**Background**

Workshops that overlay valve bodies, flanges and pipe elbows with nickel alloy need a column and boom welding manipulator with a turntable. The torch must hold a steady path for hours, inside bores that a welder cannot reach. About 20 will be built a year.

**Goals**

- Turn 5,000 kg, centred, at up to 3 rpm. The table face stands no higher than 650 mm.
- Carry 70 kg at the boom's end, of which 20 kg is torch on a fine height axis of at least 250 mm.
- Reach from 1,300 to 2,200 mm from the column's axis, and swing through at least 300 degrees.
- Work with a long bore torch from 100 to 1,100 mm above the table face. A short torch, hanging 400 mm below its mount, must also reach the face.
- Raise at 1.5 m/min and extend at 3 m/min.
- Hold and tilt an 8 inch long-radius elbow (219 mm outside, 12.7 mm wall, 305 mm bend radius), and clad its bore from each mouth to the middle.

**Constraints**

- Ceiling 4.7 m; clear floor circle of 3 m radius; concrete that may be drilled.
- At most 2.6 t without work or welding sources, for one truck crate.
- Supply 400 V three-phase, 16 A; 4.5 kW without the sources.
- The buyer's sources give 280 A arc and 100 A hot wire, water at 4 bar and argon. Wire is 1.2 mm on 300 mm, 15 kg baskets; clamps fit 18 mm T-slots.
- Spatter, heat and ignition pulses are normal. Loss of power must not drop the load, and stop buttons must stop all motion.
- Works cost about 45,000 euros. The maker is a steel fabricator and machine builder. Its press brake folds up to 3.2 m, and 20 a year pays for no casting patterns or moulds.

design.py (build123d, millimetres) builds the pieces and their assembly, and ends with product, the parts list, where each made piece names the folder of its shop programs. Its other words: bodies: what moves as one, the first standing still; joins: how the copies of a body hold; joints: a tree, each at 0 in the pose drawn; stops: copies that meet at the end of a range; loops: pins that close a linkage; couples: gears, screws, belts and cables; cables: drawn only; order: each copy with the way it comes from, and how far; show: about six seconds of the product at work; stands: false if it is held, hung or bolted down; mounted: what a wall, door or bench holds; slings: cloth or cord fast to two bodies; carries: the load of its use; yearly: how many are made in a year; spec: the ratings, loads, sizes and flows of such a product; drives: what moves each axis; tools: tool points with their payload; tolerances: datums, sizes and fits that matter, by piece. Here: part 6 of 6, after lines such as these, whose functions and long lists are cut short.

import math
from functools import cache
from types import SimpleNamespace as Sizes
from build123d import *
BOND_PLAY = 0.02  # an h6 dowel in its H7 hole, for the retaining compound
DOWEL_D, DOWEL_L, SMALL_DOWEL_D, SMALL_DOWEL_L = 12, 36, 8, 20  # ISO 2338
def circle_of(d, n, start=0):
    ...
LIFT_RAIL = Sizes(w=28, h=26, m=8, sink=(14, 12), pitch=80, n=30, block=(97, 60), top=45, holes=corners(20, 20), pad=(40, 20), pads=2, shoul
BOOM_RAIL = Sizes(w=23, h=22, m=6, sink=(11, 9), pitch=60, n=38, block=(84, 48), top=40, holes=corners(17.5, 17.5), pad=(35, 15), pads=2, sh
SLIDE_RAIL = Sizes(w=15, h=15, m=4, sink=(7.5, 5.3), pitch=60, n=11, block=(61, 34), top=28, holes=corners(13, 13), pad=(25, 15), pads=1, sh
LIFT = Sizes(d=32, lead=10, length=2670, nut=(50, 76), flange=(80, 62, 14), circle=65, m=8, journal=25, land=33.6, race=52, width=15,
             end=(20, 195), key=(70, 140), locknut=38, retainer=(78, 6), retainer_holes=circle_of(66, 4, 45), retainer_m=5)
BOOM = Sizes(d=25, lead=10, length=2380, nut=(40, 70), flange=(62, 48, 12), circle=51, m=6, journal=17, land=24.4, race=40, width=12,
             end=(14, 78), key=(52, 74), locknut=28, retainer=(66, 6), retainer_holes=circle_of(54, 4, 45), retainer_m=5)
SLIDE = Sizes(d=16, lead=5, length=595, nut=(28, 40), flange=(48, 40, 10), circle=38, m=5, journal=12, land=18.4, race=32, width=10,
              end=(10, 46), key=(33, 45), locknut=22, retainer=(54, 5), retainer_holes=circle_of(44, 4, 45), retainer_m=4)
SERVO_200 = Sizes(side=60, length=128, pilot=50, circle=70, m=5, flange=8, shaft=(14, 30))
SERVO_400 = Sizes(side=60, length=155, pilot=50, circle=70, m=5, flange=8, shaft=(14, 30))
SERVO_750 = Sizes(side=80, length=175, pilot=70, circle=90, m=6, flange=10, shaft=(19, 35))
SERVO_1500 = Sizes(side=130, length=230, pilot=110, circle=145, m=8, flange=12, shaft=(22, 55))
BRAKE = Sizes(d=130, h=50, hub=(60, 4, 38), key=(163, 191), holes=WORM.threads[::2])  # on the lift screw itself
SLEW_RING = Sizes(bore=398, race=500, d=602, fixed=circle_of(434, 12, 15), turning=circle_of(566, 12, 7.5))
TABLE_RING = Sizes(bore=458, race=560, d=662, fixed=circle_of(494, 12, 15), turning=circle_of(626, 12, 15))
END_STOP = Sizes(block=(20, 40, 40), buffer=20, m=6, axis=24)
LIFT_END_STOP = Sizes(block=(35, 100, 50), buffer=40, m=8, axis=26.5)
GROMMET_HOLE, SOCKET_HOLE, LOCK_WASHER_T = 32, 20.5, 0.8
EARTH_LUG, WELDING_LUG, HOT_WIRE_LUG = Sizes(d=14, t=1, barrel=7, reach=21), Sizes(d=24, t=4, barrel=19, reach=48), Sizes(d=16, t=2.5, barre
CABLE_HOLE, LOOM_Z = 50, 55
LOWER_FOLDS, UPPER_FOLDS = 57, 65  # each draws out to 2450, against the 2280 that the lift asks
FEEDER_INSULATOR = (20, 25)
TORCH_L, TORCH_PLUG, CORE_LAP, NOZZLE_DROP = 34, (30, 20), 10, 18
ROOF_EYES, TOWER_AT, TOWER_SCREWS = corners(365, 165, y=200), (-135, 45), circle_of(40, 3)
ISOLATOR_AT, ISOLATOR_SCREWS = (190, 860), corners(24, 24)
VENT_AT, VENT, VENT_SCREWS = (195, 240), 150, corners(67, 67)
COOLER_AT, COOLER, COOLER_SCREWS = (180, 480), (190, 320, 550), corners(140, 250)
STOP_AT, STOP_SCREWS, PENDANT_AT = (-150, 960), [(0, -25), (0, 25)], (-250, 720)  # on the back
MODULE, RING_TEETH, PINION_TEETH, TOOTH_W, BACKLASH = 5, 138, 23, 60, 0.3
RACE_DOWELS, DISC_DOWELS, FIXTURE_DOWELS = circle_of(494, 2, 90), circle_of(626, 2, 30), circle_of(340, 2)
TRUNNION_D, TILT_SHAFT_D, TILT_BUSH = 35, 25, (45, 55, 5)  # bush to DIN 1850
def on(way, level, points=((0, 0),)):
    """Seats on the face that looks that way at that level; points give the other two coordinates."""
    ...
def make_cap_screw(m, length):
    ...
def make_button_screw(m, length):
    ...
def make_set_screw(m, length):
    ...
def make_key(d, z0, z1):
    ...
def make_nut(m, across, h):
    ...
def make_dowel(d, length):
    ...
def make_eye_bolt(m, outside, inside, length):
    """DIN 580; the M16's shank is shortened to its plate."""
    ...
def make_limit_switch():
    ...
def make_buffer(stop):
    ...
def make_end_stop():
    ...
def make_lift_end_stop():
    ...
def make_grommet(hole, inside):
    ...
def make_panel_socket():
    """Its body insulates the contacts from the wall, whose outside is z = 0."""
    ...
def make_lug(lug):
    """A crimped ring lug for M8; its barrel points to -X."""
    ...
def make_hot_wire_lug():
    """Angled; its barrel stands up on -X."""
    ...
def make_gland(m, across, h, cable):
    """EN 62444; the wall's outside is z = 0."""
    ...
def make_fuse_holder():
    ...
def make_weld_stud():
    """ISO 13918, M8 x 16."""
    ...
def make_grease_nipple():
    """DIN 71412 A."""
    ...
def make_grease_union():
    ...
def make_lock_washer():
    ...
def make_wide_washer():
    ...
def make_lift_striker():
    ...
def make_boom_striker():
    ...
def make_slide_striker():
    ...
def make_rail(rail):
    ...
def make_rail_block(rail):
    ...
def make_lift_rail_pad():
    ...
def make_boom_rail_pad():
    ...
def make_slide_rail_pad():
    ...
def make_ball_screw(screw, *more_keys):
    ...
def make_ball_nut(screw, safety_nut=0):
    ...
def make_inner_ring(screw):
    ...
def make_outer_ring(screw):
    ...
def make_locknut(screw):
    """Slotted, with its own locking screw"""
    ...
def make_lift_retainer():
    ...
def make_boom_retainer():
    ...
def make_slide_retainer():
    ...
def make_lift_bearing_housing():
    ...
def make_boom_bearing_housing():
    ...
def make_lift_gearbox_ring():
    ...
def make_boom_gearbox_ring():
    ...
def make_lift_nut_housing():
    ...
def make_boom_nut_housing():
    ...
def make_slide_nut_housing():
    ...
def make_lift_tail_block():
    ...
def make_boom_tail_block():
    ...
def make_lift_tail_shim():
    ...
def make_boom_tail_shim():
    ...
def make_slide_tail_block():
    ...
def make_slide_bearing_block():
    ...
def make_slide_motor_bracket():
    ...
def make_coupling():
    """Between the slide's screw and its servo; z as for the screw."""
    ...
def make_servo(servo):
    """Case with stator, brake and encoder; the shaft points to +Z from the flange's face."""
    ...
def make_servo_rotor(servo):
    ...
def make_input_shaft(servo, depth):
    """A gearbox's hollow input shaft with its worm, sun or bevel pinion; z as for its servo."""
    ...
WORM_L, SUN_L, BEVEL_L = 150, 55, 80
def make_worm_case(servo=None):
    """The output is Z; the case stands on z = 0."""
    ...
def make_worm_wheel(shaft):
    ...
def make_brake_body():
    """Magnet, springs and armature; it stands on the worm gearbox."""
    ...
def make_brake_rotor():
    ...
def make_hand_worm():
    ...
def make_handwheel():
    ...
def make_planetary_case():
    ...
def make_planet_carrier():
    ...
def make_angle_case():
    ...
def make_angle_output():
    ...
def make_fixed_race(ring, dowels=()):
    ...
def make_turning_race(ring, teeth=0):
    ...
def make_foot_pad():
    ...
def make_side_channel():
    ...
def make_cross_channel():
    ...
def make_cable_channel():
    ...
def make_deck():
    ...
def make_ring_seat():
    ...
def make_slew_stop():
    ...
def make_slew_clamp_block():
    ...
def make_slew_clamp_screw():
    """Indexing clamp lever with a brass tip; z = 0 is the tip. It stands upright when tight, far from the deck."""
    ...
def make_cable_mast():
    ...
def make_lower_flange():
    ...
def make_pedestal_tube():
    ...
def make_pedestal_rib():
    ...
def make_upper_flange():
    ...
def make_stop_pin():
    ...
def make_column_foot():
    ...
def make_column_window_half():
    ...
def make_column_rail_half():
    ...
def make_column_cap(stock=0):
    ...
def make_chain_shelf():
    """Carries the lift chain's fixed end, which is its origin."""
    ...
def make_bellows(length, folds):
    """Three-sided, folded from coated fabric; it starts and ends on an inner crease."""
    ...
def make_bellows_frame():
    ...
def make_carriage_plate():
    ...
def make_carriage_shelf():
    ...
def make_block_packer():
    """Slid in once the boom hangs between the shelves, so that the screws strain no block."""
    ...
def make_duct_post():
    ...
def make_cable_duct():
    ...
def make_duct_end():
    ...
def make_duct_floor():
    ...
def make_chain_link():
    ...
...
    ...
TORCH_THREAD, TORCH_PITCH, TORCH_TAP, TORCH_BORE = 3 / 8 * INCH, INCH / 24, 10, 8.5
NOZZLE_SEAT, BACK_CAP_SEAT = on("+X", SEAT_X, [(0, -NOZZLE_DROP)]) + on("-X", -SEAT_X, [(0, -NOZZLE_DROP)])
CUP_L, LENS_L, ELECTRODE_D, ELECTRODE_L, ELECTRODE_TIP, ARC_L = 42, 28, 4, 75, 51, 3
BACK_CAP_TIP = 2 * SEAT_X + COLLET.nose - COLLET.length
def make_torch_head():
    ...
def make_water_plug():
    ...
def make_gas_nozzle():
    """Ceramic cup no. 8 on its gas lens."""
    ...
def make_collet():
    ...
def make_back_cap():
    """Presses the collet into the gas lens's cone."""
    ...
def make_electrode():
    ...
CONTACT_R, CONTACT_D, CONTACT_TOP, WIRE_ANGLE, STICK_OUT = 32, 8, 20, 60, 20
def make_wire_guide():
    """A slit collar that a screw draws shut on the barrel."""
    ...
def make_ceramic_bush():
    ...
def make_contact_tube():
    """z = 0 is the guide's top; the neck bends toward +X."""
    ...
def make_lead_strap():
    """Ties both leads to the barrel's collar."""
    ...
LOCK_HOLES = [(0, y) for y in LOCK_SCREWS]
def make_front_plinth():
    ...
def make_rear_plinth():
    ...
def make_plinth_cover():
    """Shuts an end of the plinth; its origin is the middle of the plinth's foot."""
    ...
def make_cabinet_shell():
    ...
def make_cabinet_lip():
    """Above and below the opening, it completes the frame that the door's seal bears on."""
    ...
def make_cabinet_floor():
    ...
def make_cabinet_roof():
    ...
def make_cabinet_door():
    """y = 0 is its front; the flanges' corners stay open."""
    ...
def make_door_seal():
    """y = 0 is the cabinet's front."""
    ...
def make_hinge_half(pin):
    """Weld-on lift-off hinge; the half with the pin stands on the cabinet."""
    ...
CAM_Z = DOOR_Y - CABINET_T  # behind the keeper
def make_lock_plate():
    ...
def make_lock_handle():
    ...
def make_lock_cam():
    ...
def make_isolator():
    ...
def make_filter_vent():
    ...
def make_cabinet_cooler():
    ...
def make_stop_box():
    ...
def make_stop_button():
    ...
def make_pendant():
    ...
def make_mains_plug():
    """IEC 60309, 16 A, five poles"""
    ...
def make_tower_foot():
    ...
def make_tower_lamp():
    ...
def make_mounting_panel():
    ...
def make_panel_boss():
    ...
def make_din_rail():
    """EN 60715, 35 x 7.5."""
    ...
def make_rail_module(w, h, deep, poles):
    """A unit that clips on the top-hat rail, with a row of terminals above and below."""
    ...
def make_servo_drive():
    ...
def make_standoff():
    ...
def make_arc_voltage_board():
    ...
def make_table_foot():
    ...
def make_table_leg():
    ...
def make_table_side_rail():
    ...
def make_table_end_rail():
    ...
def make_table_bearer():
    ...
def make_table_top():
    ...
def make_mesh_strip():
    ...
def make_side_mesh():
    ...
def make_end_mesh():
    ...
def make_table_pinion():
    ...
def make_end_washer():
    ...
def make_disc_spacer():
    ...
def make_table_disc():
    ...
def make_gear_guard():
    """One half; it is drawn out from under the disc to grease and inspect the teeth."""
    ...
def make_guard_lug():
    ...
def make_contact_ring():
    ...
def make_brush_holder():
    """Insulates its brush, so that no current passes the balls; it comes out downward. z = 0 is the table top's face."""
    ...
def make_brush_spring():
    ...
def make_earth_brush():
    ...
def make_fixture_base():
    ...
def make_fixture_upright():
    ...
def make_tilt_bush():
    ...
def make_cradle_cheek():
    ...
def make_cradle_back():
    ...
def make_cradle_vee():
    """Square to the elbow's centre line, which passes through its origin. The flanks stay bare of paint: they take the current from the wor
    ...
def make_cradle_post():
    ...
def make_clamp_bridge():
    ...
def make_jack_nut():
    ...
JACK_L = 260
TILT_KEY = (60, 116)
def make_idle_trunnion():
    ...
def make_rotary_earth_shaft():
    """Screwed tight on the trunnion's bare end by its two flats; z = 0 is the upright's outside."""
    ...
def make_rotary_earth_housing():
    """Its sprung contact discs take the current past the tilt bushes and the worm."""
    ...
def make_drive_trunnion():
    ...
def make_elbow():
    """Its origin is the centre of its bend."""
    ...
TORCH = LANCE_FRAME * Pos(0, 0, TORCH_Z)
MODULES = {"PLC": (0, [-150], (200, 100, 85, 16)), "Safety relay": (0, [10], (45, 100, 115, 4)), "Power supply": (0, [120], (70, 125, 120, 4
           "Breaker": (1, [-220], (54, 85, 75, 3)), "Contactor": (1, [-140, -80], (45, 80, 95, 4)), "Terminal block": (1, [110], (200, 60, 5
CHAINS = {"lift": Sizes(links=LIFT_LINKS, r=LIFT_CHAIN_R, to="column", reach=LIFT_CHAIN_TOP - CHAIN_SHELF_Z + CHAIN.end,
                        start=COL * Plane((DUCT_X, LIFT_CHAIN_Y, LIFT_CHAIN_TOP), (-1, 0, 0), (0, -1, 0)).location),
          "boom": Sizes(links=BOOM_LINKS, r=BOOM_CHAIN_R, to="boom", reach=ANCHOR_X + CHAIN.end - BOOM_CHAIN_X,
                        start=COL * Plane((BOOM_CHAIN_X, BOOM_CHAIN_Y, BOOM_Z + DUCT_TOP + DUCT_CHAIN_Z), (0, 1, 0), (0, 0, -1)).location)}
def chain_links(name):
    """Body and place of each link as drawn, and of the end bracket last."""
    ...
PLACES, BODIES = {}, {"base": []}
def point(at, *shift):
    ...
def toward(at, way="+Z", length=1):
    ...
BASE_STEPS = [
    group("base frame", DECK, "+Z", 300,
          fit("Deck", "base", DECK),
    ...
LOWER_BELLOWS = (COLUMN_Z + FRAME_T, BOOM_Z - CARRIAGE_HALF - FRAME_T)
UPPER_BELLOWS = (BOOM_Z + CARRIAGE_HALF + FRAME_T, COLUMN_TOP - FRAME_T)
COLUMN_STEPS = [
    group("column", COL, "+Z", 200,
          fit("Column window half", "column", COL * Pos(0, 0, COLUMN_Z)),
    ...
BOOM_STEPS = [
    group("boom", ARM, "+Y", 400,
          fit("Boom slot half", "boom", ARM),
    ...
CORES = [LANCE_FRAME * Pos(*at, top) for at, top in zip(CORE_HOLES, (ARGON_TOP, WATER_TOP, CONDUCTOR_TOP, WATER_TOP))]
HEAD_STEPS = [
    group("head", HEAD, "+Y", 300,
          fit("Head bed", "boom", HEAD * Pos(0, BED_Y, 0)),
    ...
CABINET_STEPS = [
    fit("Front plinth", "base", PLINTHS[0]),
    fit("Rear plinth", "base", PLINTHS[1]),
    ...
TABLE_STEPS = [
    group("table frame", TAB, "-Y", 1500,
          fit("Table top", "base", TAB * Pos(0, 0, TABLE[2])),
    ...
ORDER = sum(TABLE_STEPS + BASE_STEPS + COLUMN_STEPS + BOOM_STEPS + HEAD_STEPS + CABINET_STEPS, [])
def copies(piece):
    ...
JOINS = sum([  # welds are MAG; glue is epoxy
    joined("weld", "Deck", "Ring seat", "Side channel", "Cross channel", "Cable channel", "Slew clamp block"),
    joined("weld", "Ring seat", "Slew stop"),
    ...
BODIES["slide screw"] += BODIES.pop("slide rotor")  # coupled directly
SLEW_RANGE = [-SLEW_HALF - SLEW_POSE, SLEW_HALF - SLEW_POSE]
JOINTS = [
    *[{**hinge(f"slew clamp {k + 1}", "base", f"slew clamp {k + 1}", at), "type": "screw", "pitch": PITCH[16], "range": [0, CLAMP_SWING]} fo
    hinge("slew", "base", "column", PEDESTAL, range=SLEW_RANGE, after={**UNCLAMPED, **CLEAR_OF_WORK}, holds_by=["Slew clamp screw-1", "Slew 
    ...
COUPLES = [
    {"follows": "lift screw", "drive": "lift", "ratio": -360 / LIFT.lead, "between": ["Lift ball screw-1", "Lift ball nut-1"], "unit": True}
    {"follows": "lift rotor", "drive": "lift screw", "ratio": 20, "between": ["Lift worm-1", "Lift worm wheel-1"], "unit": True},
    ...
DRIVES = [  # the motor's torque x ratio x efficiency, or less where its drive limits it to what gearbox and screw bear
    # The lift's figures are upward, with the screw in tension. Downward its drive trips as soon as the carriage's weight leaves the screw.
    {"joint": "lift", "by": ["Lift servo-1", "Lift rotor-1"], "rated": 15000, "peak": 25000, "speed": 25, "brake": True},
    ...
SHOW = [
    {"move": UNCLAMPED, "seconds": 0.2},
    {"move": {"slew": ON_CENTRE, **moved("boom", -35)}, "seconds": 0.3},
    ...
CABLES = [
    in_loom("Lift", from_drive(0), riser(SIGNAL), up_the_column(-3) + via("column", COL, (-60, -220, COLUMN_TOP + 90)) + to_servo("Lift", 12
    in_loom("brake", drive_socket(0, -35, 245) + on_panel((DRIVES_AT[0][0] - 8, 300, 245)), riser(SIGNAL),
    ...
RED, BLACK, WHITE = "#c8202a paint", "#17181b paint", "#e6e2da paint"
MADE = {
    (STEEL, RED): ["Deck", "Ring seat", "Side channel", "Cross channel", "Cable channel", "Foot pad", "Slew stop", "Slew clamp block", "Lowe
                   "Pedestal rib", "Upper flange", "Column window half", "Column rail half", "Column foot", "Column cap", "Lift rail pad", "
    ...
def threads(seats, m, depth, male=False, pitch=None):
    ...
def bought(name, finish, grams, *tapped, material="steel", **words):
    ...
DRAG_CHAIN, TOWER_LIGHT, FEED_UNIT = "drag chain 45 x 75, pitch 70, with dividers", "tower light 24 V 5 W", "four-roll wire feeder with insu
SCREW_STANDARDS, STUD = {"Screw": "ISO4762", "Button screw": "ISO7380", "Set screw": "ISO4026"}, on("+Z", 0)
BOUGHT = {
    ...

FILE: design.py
    "Hose union": bought("push-in elbow union, tube 6 to hose 8, 16 bar", "black plastic", 9, material="PBT"),
    "Welding lug": bought("crimp cable lug 95 mm2 for M8", "copper", 70, material="copper"),
    "Hot-wire lug": bought("angled crimp cable lug 25 mm2 for M8", "copper", 14, material="copper"),
    "Feeder insulator": bought("standoff insulator 20 x 25, M6 stud and thread, 1000 V", "#8c2a20 plastic", 25,
                               threads(STUD, 6, 10, True), threads(on("+Z", FEEDER_INSULATOR[1]), 6, 12), material="glass-filled polyester"),
    "Fuse holder": bought("fuse holder with fuse 10 x 38, 0.5 A 1000 V", "grey plastic", 35, material="PA6"),
    "Torch insulator": bought("alumina shoulder bush 30 x 35.5 x 40", "white plastic", 45, material="alumina ceramic"),
    "Ceramic bush": bought("alumina shoulder bush for M8", "white plastic", 4, material="alumina ceramic"),
    "Lead strap": bought("stainless cable tie 8 x 200", "stainless steel", 5, material="stainless steel", flexible=True),
    "Gland M16": {"bought": "GLAND M16"},
    "Gland M25": bought("cable gland M25 x 1.5 with strain relief, for 11 to 17 mm", "grey plastic", 20, threads(STUD, 25, 8, True, 1.5), material="PA6"),
    **{f"Gland nut M{m}": bought(f"gland nut M{m} x 1.5", "grey plastic", m / 8, threads(on("+Z", 5), m, 5, pitch=1.5), material="PA6") for m in (16, 25)},
    "Door seal": bought("self-adhesive hollow door seal 10 x 28, by the metre", "black rubber", 300, material="foam rubber EPDM"),
    "Earth stud": bought("weld stud ISO 13918 M8 x 16", "steel", 6, threads(on("+Z", 16), 8, 16, True)),
    "Grease nipple": bought("grease nipple DIN 71412 A M8", "zinc steel", 5, threads(STUD, 8, 6, True)),
    "Grease union": bought("grease line union M8 for 6 mm tube", "brass", 14, threads(STUD, 8, 6, True), material="brass"),
    "Door grip": bought("finger pull 60 x 36", "black plastic", 15, threads(on("+Z", 0, circle_of(36, 2)), 4, 8), material="PA6"),
    "Gas nozzle": bought("TIG gas lens 4.0 mm, series 17/18/26, with ceramic cup no. 8", "#e3a7a0 plastic", 45, threads(STUD, TORCH_THREAD, 6, True, TORCH_PITCH), material="brass"),
    "Collet": bought("TIG collet 4.0 mm, series 17/18/26", "copper", 6, material="copper"),
    "Back cap": bought("short TIG back cap, series 17/18/26, heat-proof", "black plastic", 12, threads(STUD, TORCH_THREAD, BACK_CAP_TIP, True, TORCH_PITCH), material="brass"),
    "Electrode": {"bought": "tungsten electrode ISO 6848 WLa20, 4.0 x 75", "finish": "steel", "material": "tungsten"},
    "Contact tube": bought(f"hot-wire contact tube M8 for 1.2 mm wire, bent {WIRE_ANGLE} degrees", "copper", 40, threads(on("+Z", CONTACT_TOP), CONTACT_D, CONTACT_TOP, True), material="copper"),
    "Hinge pin half": bought("weld-on lift-off hinge 80", WHITE, 65), "Hinge socket half": bought("weld-on lift-off hinge 80", WHITE, 45),
    "Lock plate": bought("cabinet lever handle lock", "zinc steel", 180, threads(on("-Z", 0, LOCK_HOLES), 4, 8), material="zinc"),
    "Lock handle": bought("cabinet lever handle lock", "dark grey paint", 170, threads(on("-Z", CAM_Z - 3), 5, 12), material="zinc"),
    "Isolator": bought("main isolator switch 400 V 25 A", "#9a8a8c plastic", 220, threads(on("-Z", 0, ISOLATOR_SCREWS), 4, 9), material="PA6"),
    "Filter vent": bought("filter vent 150 x 150", "#b9b4ac plastic", 150, threads(on("-Z", 0, VENT_SCREWS), 4, 9), material="ABS"),
    "Cabinet cooler": bought("cabinet cooler 230 V 300 W", WHITE, 17000, threads(on("-Z", 0, COOLER_SCREWS), 6, 14)),
    "Stop box": bought("emergency stop button in box, two channels, 24 V", "yellow plastic", 150, threads(on("-Z", 0, STOP_SCREWS), 4, 9), material="PC"),
    "Stop button": bought("emergency stop button in box, two channels, 24 V", "red plastic", 30, material="PC"),
    "Pendant": bought("control pendant 24 V with emergency stop and magnet back", "dark grey plastic", 800, material="ABS"),
    "Pendant stop button": bought("control pendant 24 V with emergency stop and magnet back", "red plastic", 30, material="PC"),
    "Tower foot": bought(TOWER_LIGHT, "#9b9b98 plastic", 250, threads(on("-Z", 0, TOWER_SCREWS), 4, 9), material="PC"),
    **{f"{name} lamp": bought(TOWER_LIGHT, f"{colour} plastic", 60, material="PC") for name, colour in (("Green", "#2f8a57"), ("Amber", "#e39a2b"), ("Red", "#c83a44"))},
    "Mains plug": bought("mains plug IEC 60309, 400 V 16 A", "red plastic", 180, material="PA6"),
    "Top-hat rail": bought("top-hat rail EN 60715 35 x 7.5", "zinc steel", 200),
    "Servo drive": bought("servo drive 230 V 1500 W, 25 A peak, with brake output and safe torque off", "dark grey plastic", 1700, material="PC"),
    **{name: bought(sold_as + ", with rail clip", f"{colour} plastic", grams, material="PC") for name, sold_as, colour, grams in (
        ("PLC", "PLC 24 V with isolated analogue input and 5 A feeder driver", "dark grey", 700), ("Safety relay", "two-channel safety relay 24 V", "yellow", 300),
        ("Power supply", "power supply 400 V to 24 V 10 A", "grey", 1000), ("Breaker", "circuit breaker 400 V 16 A, three poles", "white", 350),
        ("Contactor", "contactor 400 V 18 A, coil 24 V", "grey", 450), ("Terminal block", "terminal block 400 V 32 A with earth terminals", "grey", 400))},
    "Lock washer": bought("serrated lock washer DIN 6798 A 8.4", "zinc steel", 1),
    "Wide washer": bought("wide washer ISO 7093 for M6", "zinc steel", 3),
    "Earth lug": bought("earth ring lug DIN 46234 8-6", "copper", 3, material="copper"),
    "Earth brush": bought("copper-graphite brush 25 x 36, 150 A, 200 A at 60%", "copper", 95, material="copper graphite"),
    "Tilt bush": bought("flanged bronze bush 35 x 45 x 24", "bronze", 150, material="bronze"),
    "Tilt key": bought("parallel key DIN 6885 8 x 7 x 56", "steel", 24),
    "Jack screw": bought(f"socket screw M20 x {JACK_L}, threaded to the head, 8.8", "blackened steel", 620, threads(STUD, 20, JACK_L, True)),
    "Loom bush": bought("split strain-relief grommet for a 50 mm hole", "black rubber", 15, material="rubber EPDM"),
    "Cable grommet": bought("split strain-relief grommet for a 32 mm hole", "black rubber", 12, material="rubber EPDM"),
    "Handwheel": bought("handwheel 125 with handle", "black plastic", 320, material="bakelite"),
    "Elbow": bought("pipe elbow 8 inch, long radius, schedule 80", "#2b2e36 paint", 31000, prop=True),
}


def placed(name, piece):
    return [at * piece for at in PLACES[name]]


if __name__ == "__main__":
    assembly = Compound(children=[
        *placed("Lower bellows", make_bellows(LOWER_BELLOWS[1] - LOWER_BELLOWS[0], LOWER_FOLDS)),  # Lower bellows
        *placed("Upper bellows", make_bellows(UPPER_BELLOWS[1] - UPPER_BELLOWS[0], UPPER_FOLDS)),  # Upper bellows
        *placed("Deck", make_deck()),  # Deck
        *placed("Ring seat", make_ring_seat()),  # Ring seat
        *placed("Side channel", make_side_channel()),  # Side channel
        *placed("Cross channel", make_cross_channel()),  # Cross channel
        *placed("Cable channel", make_cable_channel()),  # Cable channel
        *placed("Foot pad", make_foot_pad()),  # Foot pad
        *placed("Slew stop", make_slew_stop()),  # Slew stop
        *placed("Slew clamp block", make_slew_clamp_block()),  # Slew clamp block
        *placed("Loom bush", make_grommet(CABLE_HOLE, 39)),  # Loom bush
        *placed("Eye bolt M16", make_eye_bolt(16, 63, 35, 19)),  # Eye bolt M16
        *placed("Slew fixed race", make_fixed_race(SLEW_RING)),  # Slew fixed race
        *placed("Slew turning race", make_turning_race(SLEW_RING)),  # Slew turning race
        *placed("Cable mast", make_cable_mast()),  # Cable mast
        *placed("Lower flange", make_lower_flange()),  # Lower flange
        *placed("Stop pin", make_stop_pin()),  # Stop pin
        *placed("Pedestal tube", make_pedestal_tube()),  # Pedestal tube
        *placed("Pedestal rib", make_pedestal_rib()),  # Pedestal rib
        *placed("Upper flange", make_upper_flange()),  # Upper flange
        *placed("Dowel 12x36", make_dowel(DOWEL_D, DOWEL_L)),  # Dowel 12x36
        *placed("Slew clamp screw", make_slew_clamp_screw()),  # Slew clamp screw
        *placed("Column window half", make_column_window_half()),  # Column window half
        *placed("Column rail half", make_column_rail_half()),  # Column rail half
        *placed("Column foot", make_column_foot()),  # Column foot
        *placed("Column cap", make_column_cap()),  # Column cap
        *placed("Lift rail pad", make_lift_rail_pad()),  # Lift rail pad
        *placed("Chain shelf", make_chain_shelf()),  # Chain shelf
        *placed("Lift end stop", make_lift_end_stop()),  # Lift end stop
        *placed("Cable grommet", make_grommet(GROMMET_HOLE, 17)),  # Cable grommet
        *placed("Lift rail", make_rail(LIFT_RAIL)),  # Lift rail
        *placed("Lift block", make_rail_block(LIFT_RAIL)),  # Lift block
        *placed("Lift bearing housing", make_lift_bearing_housing()),  # Lift bearing housing
        *placed("Lift ball screw", make_ball_screw(LIFT, BRAKE.key)),  # Lift ball screw
        *placed("Lift ball nut", make_ball_nut(LIFT, safety_nut=40)),  # Lift ball nut
        *placed("Lift nut housing", make_lift_nut_housing()),  # Lift nut housing
        *placed("Lift thrust bearing outer ring", make_outer_ring(LIFT)),  # Lift thrust bearing outer ring
        *placed("Lift thrust bearing inner ring", make_inner_ring(LIFT)),  # Lift thrust bearing inner ring
        *placed("Lift locknut", make_locknut(LIFT)),  # Lift locknut
        *placed("Lift retainer", make_lift_retainer()),  # Lift retainer
        *placed("Lift key", make_key(LIFT.end[0], *LIFT.key)),  # Lift key
        *placed("Lift tail bearing outer ring", make_outer_ring(LIFT)),  # Lift tail bearing outer ring
        *placed("Lift tail bearing inner ring", make_inner_ring(LIFT)),  # Lift tail bearing inner ring
        *placed("Lift tail block", make_lift_tail_block()),  # Lift tail block
        *placed("Lift tail shim", make_lift_tail_shim()),  # Lift tail shim
        *placed("Lift gearbox ring", make_lift_gearbox_ring()),  # Lift gearbox ring
        *placed("Lift gearbox", make_worm_case(SERVO_750)),  # Lift gearbox
        *placed("Lift worm wheel", make_worm_wheel(LIFT.end[0])),  # Lift worm wheel
        *placed("Lift worm", make_input_shaft(SERVO_750, WORM_L)),  # Lift worm
        *placed("Brake key", make_key(LIFT.end[0], *BRAKE.key)),  # Brake key
        *placed("Safety brake", make_brake_body()),  # Safety brake
        *placed("Brake rotor", make_brake_rotor()),  # Brake rotor
        *placed("Lift servo", make_servo(SERVO_750)),  # Lift servo
        *placed("Lift rotor", make_servo_rotor(SERVO_750)),  # Lift rotor
        *placed("Lift buffer", make_buffer(LIFT_END_STOP)),  # Lift buffer
        *placed("Limit switch", make_limit_switch()),  # Limit switch
        *placed("Carriage plate", make_carriage_plate()),  # Carriage plate
        *placed("Carriage shelf", make_carriage_shelf()),  # Carriage shelf
        *placed("Lift striker", make_lift_striker()),  # Lift striker
        *placed("Boom striker", make_boom_striker()),  # Boom striker
        *placed("Block dowel", make_dowel(DOWEL_D - BOND_PLAY, DOWEL_L)),  # Block dowel
        *placed("Bellows frame", make_bellows_frame()),  # Bellows frame
        *placed("Duct post", make_duct_post()),  # Duct post
        *placed("Cable duct", make_cable_duct()),  # Cable duct
        *placed("Duct end", make_duct_end()),  # Duct end
        *placed("Duct floor", make_duct_floor()),  # Duct floor
        *placed("Boom slot half", make_boom_slot_half()),  # Boom slot half
        *placed("Lead conduit", make_lead_conduit()),  # Lead conduit
        *placed("Slot backing", make_slot_backing()),  # Slot backing
        *placed("Boom tray half", make_boom_tray_half()),  # Boom tray half
        *placed("Boom rail pad", make_boom_rail_pad()),  # Boom rail pad
        *placed("End stop", make_end_stop()),  # End stop
        *placed("Boom end plate", make_boom_end_plate()),  # Boom end plate
        *placed("Clevis plate", make_clevis_plate()),  # Clevis plate
        *placed("Clevis face", make_clevis_face()),  # Clevis face
        *placed("Boom rail", make_rail(BOOM_RAIL)),  # Boom rail
        *placed("Boom block", make_rail_block(BOOM_RAIL)),  # Boom block
        *placed("Block packer", make_block_packer()),  # Block packer
        *placed("Boom nut housing", make_boom_nut_housing()),  # Boom nut housing
        *placed("Boom ball screw", make_ball_screw(BOOM)),  # Boom ball screw
        *placed("Boom ball nut", make_ball_nut(BOOM)),  # Boom ball nut
        *placed("Boom bearing housing", make_boom_bearing_housing()),  # Boom bearing housing
        *placed("Boom thrust bearing outer ring", make_outer_ring(BOOM)),  # Boom thrust bearing outer ring
        *placed("Boom thrust bearing inner ring", make_inner_ring(BOOM)),  # Boom thrust bearing inner ring
        *placed("Boom locknut", make_locknut(BOOM)),  # Boom locknut
        *placed("Boom retainer", make_boom_retainer()),  # Boom retainer
        *placed("Boom key", make_key(BOOM.end[0], *BOOM.key)),  # Boom key
        *placed("Boom tail bearing outer ring", make_outer_ring(BOOM)),  # Boom tail bearing outer ring
        *placed("Boom tail bearing inner ring", make_inner_ring(BOOM)),  # Boom tail bearing inner ring
        *placed("Boom tail block", make_boom_tail_block()),  # Boom tail block
        *placed("Boom tail shim", make_boom_tail_shim()),  # Boom tail shim
        *placed("Boom gearbox ring", make_boom_gearbox_ring()),  # Boom gearbox ring
        *placed("Boom gearbox", make_planetary_case()),  # Boom gearbox
        *placed("Boom planet carrier", make_planet_carrier()),  # Boom planet carrier
        *placed("Boom sun shaft", make_input_shaft(SERVO_400, SUN_L)),  # Boom sun shaft
        *placed("Boom servo", make_servo(SERVO_400)),  # Boom servo
        *placed("Boom rotor", make_servo_rotor(SERVO_400)),  # Boom rotor
        *placed("Motor cover", make_motor_cover()),  # Motor cover
        *placed("Motor cover lid", make_motor_cover_lid()),  # Motor cover lid
        *placed("Buffer", make_buffer(END_STOP)),  # Buffer
        *placed("Tray web", make_tray_web()),  # Tray web
        *placed("Cable tray", make_cable_tray()),  # Cable tray
        *placed("Chain anchor", make_chain_anchor()),  # Chain anchor
        *placed("Stop clamp", make_stop_clamp()),  # Stop clamp
        *placed("Tommy screw", make_tommy_screw()),  # Tommy screw
        *placed("Chain start", make_chain_start()),  # Chain start
        *placed("Chain link", make_chain_link()),  # Chain link
        *placed("Chain end", make_chain_end()),  # Chain end
        *placed("Chain pin", make_chain_pin()),  # Chain pin
        *placed("Head bed", make_head_bed()),  # Head bed
        *placed("Slide rail pad", make_slide_rail_pad()),  # Slide rail pad
        *placed("Head front side", make_head_front_side()),  # Head front side
        *placed("Head rear side", make_head_rear_side()),  # Head rear side
        *placed("Head bridge", make_head_bridge()),  # Head bridge
        *placed("Head top", make_head_top()),  # Head top
        *placed("Head bottom", make_head_bottom()),  # Head bottom
        *placed("Dowel 8x20", make_dowel(SMALL_DOWEL_D, SMALL_DOWEL_L)),  # Dowel 8x20
        *placed("Spool bracket", make_spool_bracket()),  # Spool bracket
        *placed("Slide rail", make_rail(SLIDE_RAIL)),  # Slide rail
        *placed("Slide block", make_rail_block(SLIDE_RAIL)),  # Slide block
        *placed("Slide ball screw", make_ball_screw(SLIDE)),  # Slide ball screw
        *placed("Slide ball nut", make_ball_nut(SLIDE)),  # Slide ball nut
        *placed("Slide nut housing", make_slide_nut_housing()),  # Slide nut housing
        *placed("Slide bearing block", make_slide_bearing_block()),  # Slide bearing block
        *placed("Slide thrust bearing outer ring", make_outer_ring(SLIDE)),  # Slide thrust bearing outer ring
        *placed("Slide thrust bearing inner ring", make_inner_ring(SLIDE)),  # Slide thrust bearing inner ring
        *placed("Slide locknut", make_locknut(SLIDE)),  # Slide locknut
        *placed("Slide retainer", make_slide_retainer()),  # Slide retainer
        *placed("Slide key", make_key(SLIDE.end[0], *SLIDE.key)),  # Slide key
        *placed("Slide tail bearing outer ring", make_outer_ring(SLIDE)),  # Slide tail bearing outer ring
        *placed("Slide tail bearing inner ring", make_inner_ring(SLIDE)),  # Slide tail bearing inner ring
        *placed("Slide tail block", make_slide_tail_block()),  # Slide tail block
        *placed("Coupling", make_coupling()),  # Coupling
        *placed("Slide motor bracket", make_slide_motor_bracket()),  # Slide motor bracket
        *placed("Slide servo", make_servo(SERVO_200)),  # Slide servo
        *placed("Slide rotor", make_servo_rotor(SERVO_200)),  # Slide rotor
        *placed("Upper head cover", make_upper_head_cover()),  # Upper head cover
        *placed("Lower head cover", make_lower_head_cover()),  # Lower head cover
        *placed("Saddle", make_saddle()),  # Saddle
        *placed("Slide striker", make_slide_striker()),  # Slide striker

        *placed("Torch head", make_torch_head()),  # Torch head
        *placed("Water plug", make_water_plug()),  # Water plug
        *placed("Core tube", make_core_tube()),  # Core tube
        *placed("Argon tube", make_argon_tube()),  # Argon tube
        *placed("Conductor", make_conductor()),  # Conductor
        *placed("Torch insulator", make_torch_insulator()),  # Torch insulator
        *placed("Lance liner", make_lance_liner()),  # Lance liner
        *placed("Torch barrel", make_torch_barrel()),  # Torch barrel
        *placed("Barrel collar", make_barrel_collar()),  # Barrel collar
        *placed("Lance tube", make_lance_tube()),  # Lance tube
        *placed("Lance holder", make_lance_holder()),  # Lance holder
        *placed("Lance clamp", make_lance_clamp()),  # Lance clamp
        *placed("Insulating bush", make_insulating_bush()),  # Insulating bush
        *placed("Lance cap", make_lance_cap()),  # Lance cap
        *placed("Lance spring", make_lance_spring()),  # Lance spring
        *placed("Lance terminal", make_lance_terminal()),  # Lance terminal
        *placed("Hose union", make_hose_union()),  # Hose union
        *placed("Welding lug", make_lug(WELDING_LUG)),  # Welding lug
        *placed("Lock washer", make_lock_washer()),  # Lock washer
        *placed("Wire guide", make_wire_guide()),  # Wire guide
        *placed("Contact tube", make_contact_tube()),  # Contact tube
        *placed("Ceramic bush", make_ceramic_bush()),  # Ceramic bush
        *placed("Hot-wire lug", make_hot_wire_lug()),  # Hot-wire lug
        *placed("Lead strap", make_lead_strap()),  # Lead strap
        *placed("Gas nozzle", make_gas_nozzle()),  # Gas nozzle
        *placed("Electrode", make_electrode()),  # Electrode
        *placed("Collet", make_collet()),  # Collet
        *placed("Back cap", make_back_cap()),  # Back cap
        *placed("Feeder case", make_feeder_case()),  # Feeder case
        *placed("Feeder floor", make_feeder_floor()),  # Feeder floor
        *placed("Feeder roof", make_feeder_roof()),  # Feeder roof
        *placed("Coupler", make_coupler()),  # Coupler
        *placed("Nut M12", make_nut(12, 18, 10.8)),  # Nut M12
        *placed("Wire inlet", make_wire_inlet()),  # Wire inlet
        *placed("Welding socket", make_panel_socket()),  # Welding socket
        *placed("Socket nut", make_nut(20, 26, 10)),  # Socket nut
        *placed("Wire feeder", make_wire_feeder()),  # Wire feeder
        *placed("Feed roll", make_feed_roll()),  # Feed roll
        *placed("Feeder insulator", make_feeder_insulator()),  # Feeder insulator
        *placed("Fuse holder", make_fuse_holder()),  # Fuse holder
        *placed("Feeder door", make_feeder_door()),  # Feeder door
        *placed("Door grip", make_door_grip()),  # Door grip
        *placed("Spool spindle", make_spool_spindle()),  # Spool spindle
        *placed("Spool hub", make_spool_hub()),  # Spool hub
        *placed("Wire spool", make_wire_spool()),  # Wire spool
        *placed("Front plinth", make_front_plinth()),  # Front plinth
        *placed("Rear plinth", make_rear_plinth()),  # Rear plinth
        *placed("Plinth cover", make_plinth_cover()),  # Plinth cover
        *placed("Control socket", make_panel_socket()),  # Control socket
        *placed("Earth lug", make_lug(EARTH_LUG)),  # Earth lug
        *placed("Cabinet shell", make_cabinet_shell()),  # Cabinet shell
        *placed("Panel boss", make_panel_boss()),  # Panel boss
        *placed("Cabinet floor", make_cabinet_floor()),  # Cabinet floor
        *placed("Cabinet roof", make_cabinet_roof()),  # Cabinet roof
        *placed("Cabinet lip", make_cabinet_lip()),  # Cabinet lip
        *placed("Gland M16", make_gland(16, 19, 25, 10)),  # Gland M16
        *placed("Gland M25", make_gland(25, 30, 32, 14)),  # Gland M25
        *placed("Gland nut M16", make_nut(16, 22, 5)),  # Gland nut M16
        *placed("Gland nut M25", make_nut(25, 32, 5)),  # Gland nut M25
        *placed("Hinge pin half", make_hinge_half(True)),  # Hinge pin half
        *placed("Eye bolt M12", make_eye_bolt(12, 54, 30, 20)),  # Eye bolt M12
        *placed("Nut M8", make_nut(8, 13, 6.8)),  # Nut M8
        *placed("Isolator", make_isolator()),  # Isolator
        *placed("Filter vent", make_filter_vent()),  # Filter vent
        *placed("Cabinet cooler", make_cabinet_cooler()),  # Cabinet cooler
        *placed("Stop box", make_stop_box()),  # Stop box
        *placed("Stop button", make_stop_button()),  # Stop button
        *placed("Tower foot", make_tower_foot()),  # Tower foot
        *placed("Green lamp", make_tower_lamp()),  # Green lamp
        *placed("Amber lamp", make_tower_lamp()),  # Amber lamp
        *placed("Red lamp", make_tower_lamp()),  # Red lamp
        *placed("Mounting panel", make_mounting_panel()),  # Mounting panel
        *placed("Standoff", make_standoff()),  # Standoff
        *placed("Top-hat rail", make_din_rail()),  # Top-hat rail
        *placed("Servo drive", make_servo_drive()),  # Servo drive
        *placed("PLC", make_rail_module(*MODULES["PLC"][2])),  # PLC
        *placed("Safety relay", make_rail_module(*MODULES["Safety relay"][2])),  # Safety relay
        *placed("Power supply", make_rail_module(*MODULES["Power supply"][2])),  # Power supply
        *placed("Breaker", make_rail_module(*MODULES["Breaker"][2])),  # Breaker
        *placed("Contactor", make_rail_module(*MODULES["Contactor"][2])),  # Contactor
        *placed("Terminal block", make_rail_module(*MODULES["Terminal block"][2])),  # Terminal block
        *placed("Arc voltage board", make_arc_voltage_board()),  # Arc voltage board
        *placed("Cabinet door", make_cabinet_door()),  # Cabinet door
        *placed("Door seal", make_door_seal()),  # Door seal
        *placed("Earth stud", make_weld_stud()),  # Earth stud
        *placed("Hinge socket half", make_hinge_half(False)),  # Hinge socket half
        *placed("Lock plate", make_lock_plate()),  # Lock plate
        *placed("Lock handle", make_lock_handle()),  # Lock handle
        *placed("Lock cam", make_lock_cam()),  # Lock cam
        *placed("Pendant", make_pendant()),  # Pendant
        *placed("Pendant stop button", make_stop_button()),  # Pendant stop button
        *placed("Mains plug", make_mains_plug()),  # Mains plug
        *placed("Table top", make_table_top()),  # Table top
        *placed("Table leg", make_table_leg()),  # Table leg
        *placed("Table bearer", make_table_bearer()),  # Table bearer
        *placed("Table side rail", make_table_side_rail()),  # Table side rail
        *placed("Table end rail", make_table_end_rail()),  # Table end rail
        *placed("Mesh strip", make_mesh_strip()),  # Mesh strip
        *placed("Table foot", make_table_foot()),  # Table foot
        *placed("Gear guard", make_gear_guard()),  # Gear guard
        *placed("Guard lug", make_guard_lug()),  # Guard lug
        *placed("Grease nipple", make_grease_nipple()),  # Grease nipple
        *placed("Grease union", make_grease_union()),  # Grease union
        *placed("Table gearbox", make_angle_case()),  # Table gearbox
        *placed("Table output shaft", make_angle_output()),  # Table output shaft
        *placed("Table input shaft", make_input_shaft(SERVO_1500, BEVEL_L)),  # Table input shaft
        *placed("Table servo", make_servo(SERVO_1500)),  # Table servo
        *placed("Table rotor", make_servo_rotor(SERVO_1500)),  # Table rotor
        *placed("Table fixed race", make_fixed_race(TABLE_RING, RACE_DOWELS)),  # Table fixed race
        *placed("Table ring gear", make_turning_race(TABLE_RING, RING_TEETH)),  # Table ring gear
        *placed("Table pinion", make_table_pinion()),  # Table pinion
        *placed("End washer", make_end_washer()),  # End washer
        *placed("Disc spacer", make_disc_spacer()),  # Disc spacer
        *placed("Table disc", make_table_disc()),  # Table disc
        *placed("Contact ring", make_contact_ring()),  # Contact ring
        *placed("Brush holder", make_brush_holder()),  # Brush holder
        *placed("Brush spring", make_brush_spring()),  # Brush spring
        *placed("Earth brush", make_earth_brush()),  # Earth brush
        *placed("Wide washer", make_wide_washer()),  # Wide washer
        *placed("Side mesh", make_side_mesh()),  # Side mesh
        *placed("End mesh", make_end_mesh()),  # End mesh
        *placed("Fixture base", make_fixture_base()),  # Fixture base
        *placed("Fixture upright", make_fixture_upright()),  # Fixture upright
        *placed("Tilt bush", make_tilt_bush()),  # Tilt bush
        *placed("Cradle back", make_cradle_back()),  # Cradle back
        *placed("Cradle vee", make_cradle_vee()),  # Cradle vee
        *placed("Cradle post", make_cradle_post()),  # Cradle post
        *placed("Cradle cheek", make_cradle_cheek()),  # Cradle cheek
        *placed("Drive trunnion", make_drive_trunnion()),  # Drive trunnion
        *placed("Idle trunnion", make_idle_trunnion()),  # Idle trunnion
        *placed("Rotary earth housing", make_rotary_earth_housing()),  # Rotary earth housing
        *placed("Rotary earth shaft", make_rotary_earth_shaft()),  # Rotary earth shaft
        *placed("Tilt key", make_key(TILT_SHAFT_D, *TILT_KEY)),  # Tilt key
        *placed("Tilt gearbox", make_worm_case()),  # Tilt gearbox
        *placed("Tilt worm wheel", make_worm_wheel(TILT_SHAFT_D)),  # Tilt worm wheel
        *placed("Tilt worm", make_hand_worm()),  # Tilt worm
        *placed("Handwheel", make_handwheel()),  # Handwheel
        *placed("Elbow", make_elbow()),  # Elbow
        *placed("Clamp bridge", make_clamp_bridge()),  # Clamp bridge
        *placed("Jack nut", make_jack_nut()),  # Jack nut
        *placed("Jack screw", make_cap_screw(20, JACK_L)),  # Jack screw
        *placed("Button screw M4x8", make_button_screw(4, 8)),  # Button screw M4x8
        *placed("Button screw M5x10", make_button_screw(5, 10)),  # Button screw M5x10
        *placed("Screw M3x8", make_cap_screw(3, 8)),  # Screw M3x8
        *placed("Screw M4x8", make_cap_screw(4, 8)),  # Screw M4x8
        *placed("Screw M4x12", make_cap_screw(4, 12)),  # Screw M4x12
        *placed("Screw M4x14", make_cap_screw(4, 14)),  # Screw M4x14
        *placed("Screw M4x16", make_cap_screw(4, 16)),  # Screw M4x16
        *placed("Screw M4x20", make_cap_screw(4, 20)),  # Screw M4x20
        *placed("Screw M5x16", make_cap_screw(5, 16)),  # Screw M5x16
        *placed("Screw M5x20", make_cap_screw(5, 20)),  # Screw M5x20
        *placed("Screw M6x12", make_cap_screw(6, 12)),  # Screw M6x12
        *placed("Screw M6x16", make_cap_screw(6, 16)),  # Screw M6x16
        *placed("Screw M6x20", make_cap_screw(6, 20)),  # Screw M6x20
        *placed("Screw M6x25", make_cap_screw(6, 25)),  # Screw M6x25
        *placed("Screw M6x30", make_cap_screw(6, 30)),  # Screw M6x30
        *placed("Screw M6x40", make_cap_screw(6, 40)),  # Screw M6x40
        *placed("Screw M6x50", make_cap_screw(6, 50)),  # Screw M6x50
        *placed("Screw M8x12", make_cap_screw(8, 12)),  # Screw M8x12
        *placed("Screw M8x16", make_cap_screw(8, 16)),  # Screw M8x16
        *placed("Screw M8x20", make_cap_screw(8, 20)),  # Screw M8x20
        *placed("Screw M8x25", make_cap_screw(8, 25)),  # Screw M8x25
        *placed("Screw M8x30", make_cap_screw(8, 30)),  # Screw M8x30
        *placed("Screw M8x40", make_cap_screw(8, 40)),  # Screw M8x40
        *placed("Screw M8x50", make_cap_screw(8, 50)),  # Screw M8x50
        *placed("Screw M8x60", make_cap_screw(8, 60)),  # Screw M8x60
        *placed("Screw M8x110", make_cap_screw(8, 110)),  # Screw M8x110
        *placed("Screw M8x140", make_cap_screw(8, 140)),  # Screw M8x140
        *placed("Screw M10x30", make_cap_screw(10, 30)),  # Screw M10x30
        *placed("Screw M10x45", make_cap_screw(10, 45)),  # Screw M10x45
        *placed("Screw M10x65", make_cap_screw(10, 65)),  # Screw M10x65
        *placed("Screw M12x25", make_cap_screw(12, 25)),  # Screw M12x25
        *placed("Screw M12x30", make_cap_screw(12, 30)),  # Screw M12x30
        *placed("Screw M12x35", make_cap_screw(12, 35)),  # Screw M12x35
        *placed("Screw M12x45", make_cap_screw(12, 45)),  # Screw M12x45
        *placed("Screw M16x40", make_cap_screw(16, 40)),  # Screw M16x40
        *placed("Screw M16x45", make_cap_screw(16, 45)),  # Screw M16x45
        *placed("Screw M16x50", make_cap_screw(16, 50)),  # Screw M16x50
        *placed("Screw M16x70", make_cap_screw(16, 70)),  # Screw M16x70
        *placed("Screw M16x80", make_cap_screw(16, 80)),  # Screw M16x80
        *placed("Set screw M4x8", make_set_screw(4, 8)),  # Set screw M4x8
        *placed("Set screw M6x16", make_set_screw(6, 16)),  # Set screw M6x16
    ])

product = {
    "name": "Welding column and boom manipulator with turntable, for hot-wire TIG cladding",
    "yearly": 20,
    "pieces": {**{name: {"folder": name.lower().replace(" ", "_"), "material": material, "finish": finish} for (material, finish), names in MADE.items() for name in names}, **BOUGHT},
    "bodies": BODIES,
    "joins": JOINS,
    "joints": JOINTS,
    "stops": [*[{"joint": "slew", "at": end, "between": ["Stop pin-1", "Slew stop-1"]} for end in SLEW_RANGE], {"joint": "door", "at": 180, "between": ["Cabinet door-1", "Cabinet cooler-1"]}],
    "loops": [{"between": [last[0], end[0]], "at": point(end[1]), "axis": toward(end[1], "+X")} for *_, last, end in map(chain_links, CHAINS)],
    "couples": COUPLES,
    "drives": DRIVES,
    "slings": [["Lower bellows-1", "column", "carriage"], ["Upper bellows-1", "column", "carriage"]],
    "tools": [{"on": "Torch head-1", "at": point(TORCH, 0, 0, -TORCH_L), "payload_kg": 20}],  # on the slide; the boom's end takes 70 kg
    "carries": [{"on": ["Table disc-1"], "newtons": 49000}, {"on": ["Head top-1"], "newtons": 690}],
    "tolerances": {"together": [["Carriage plate", "Carriage shelf"], ["Table top", "Table fixed race"], ["Disc spacer", "Table ring gear"], ["Disc spacer", "Table disc"], ["Fixture base", "Table disc"]]},
    "cables": CABLES,
    "order": ORDER,
    "show": SHOW,
    "stands": False,
    "mounted": copies("Foot pad") + copies("Table foot"),  # each is levelled, packed and anchored
    "spec": {"grams": 2320000, "volts": 400, "watts": 4500,
             "flows": [{"of": "water", "bar": 4, "in": point(CORES[1], 0, 0, -5), "out": point(CORES[3], 0, 0, -5), "bore": 3},
                       {"of": "argon", "bar": 1, "in": point(CORES[0], 0, 0, -5), "out": point(TORCH * NOZZLE_SEAT, 4, 0, CUP_L - 5), "bore": 1}]},
}
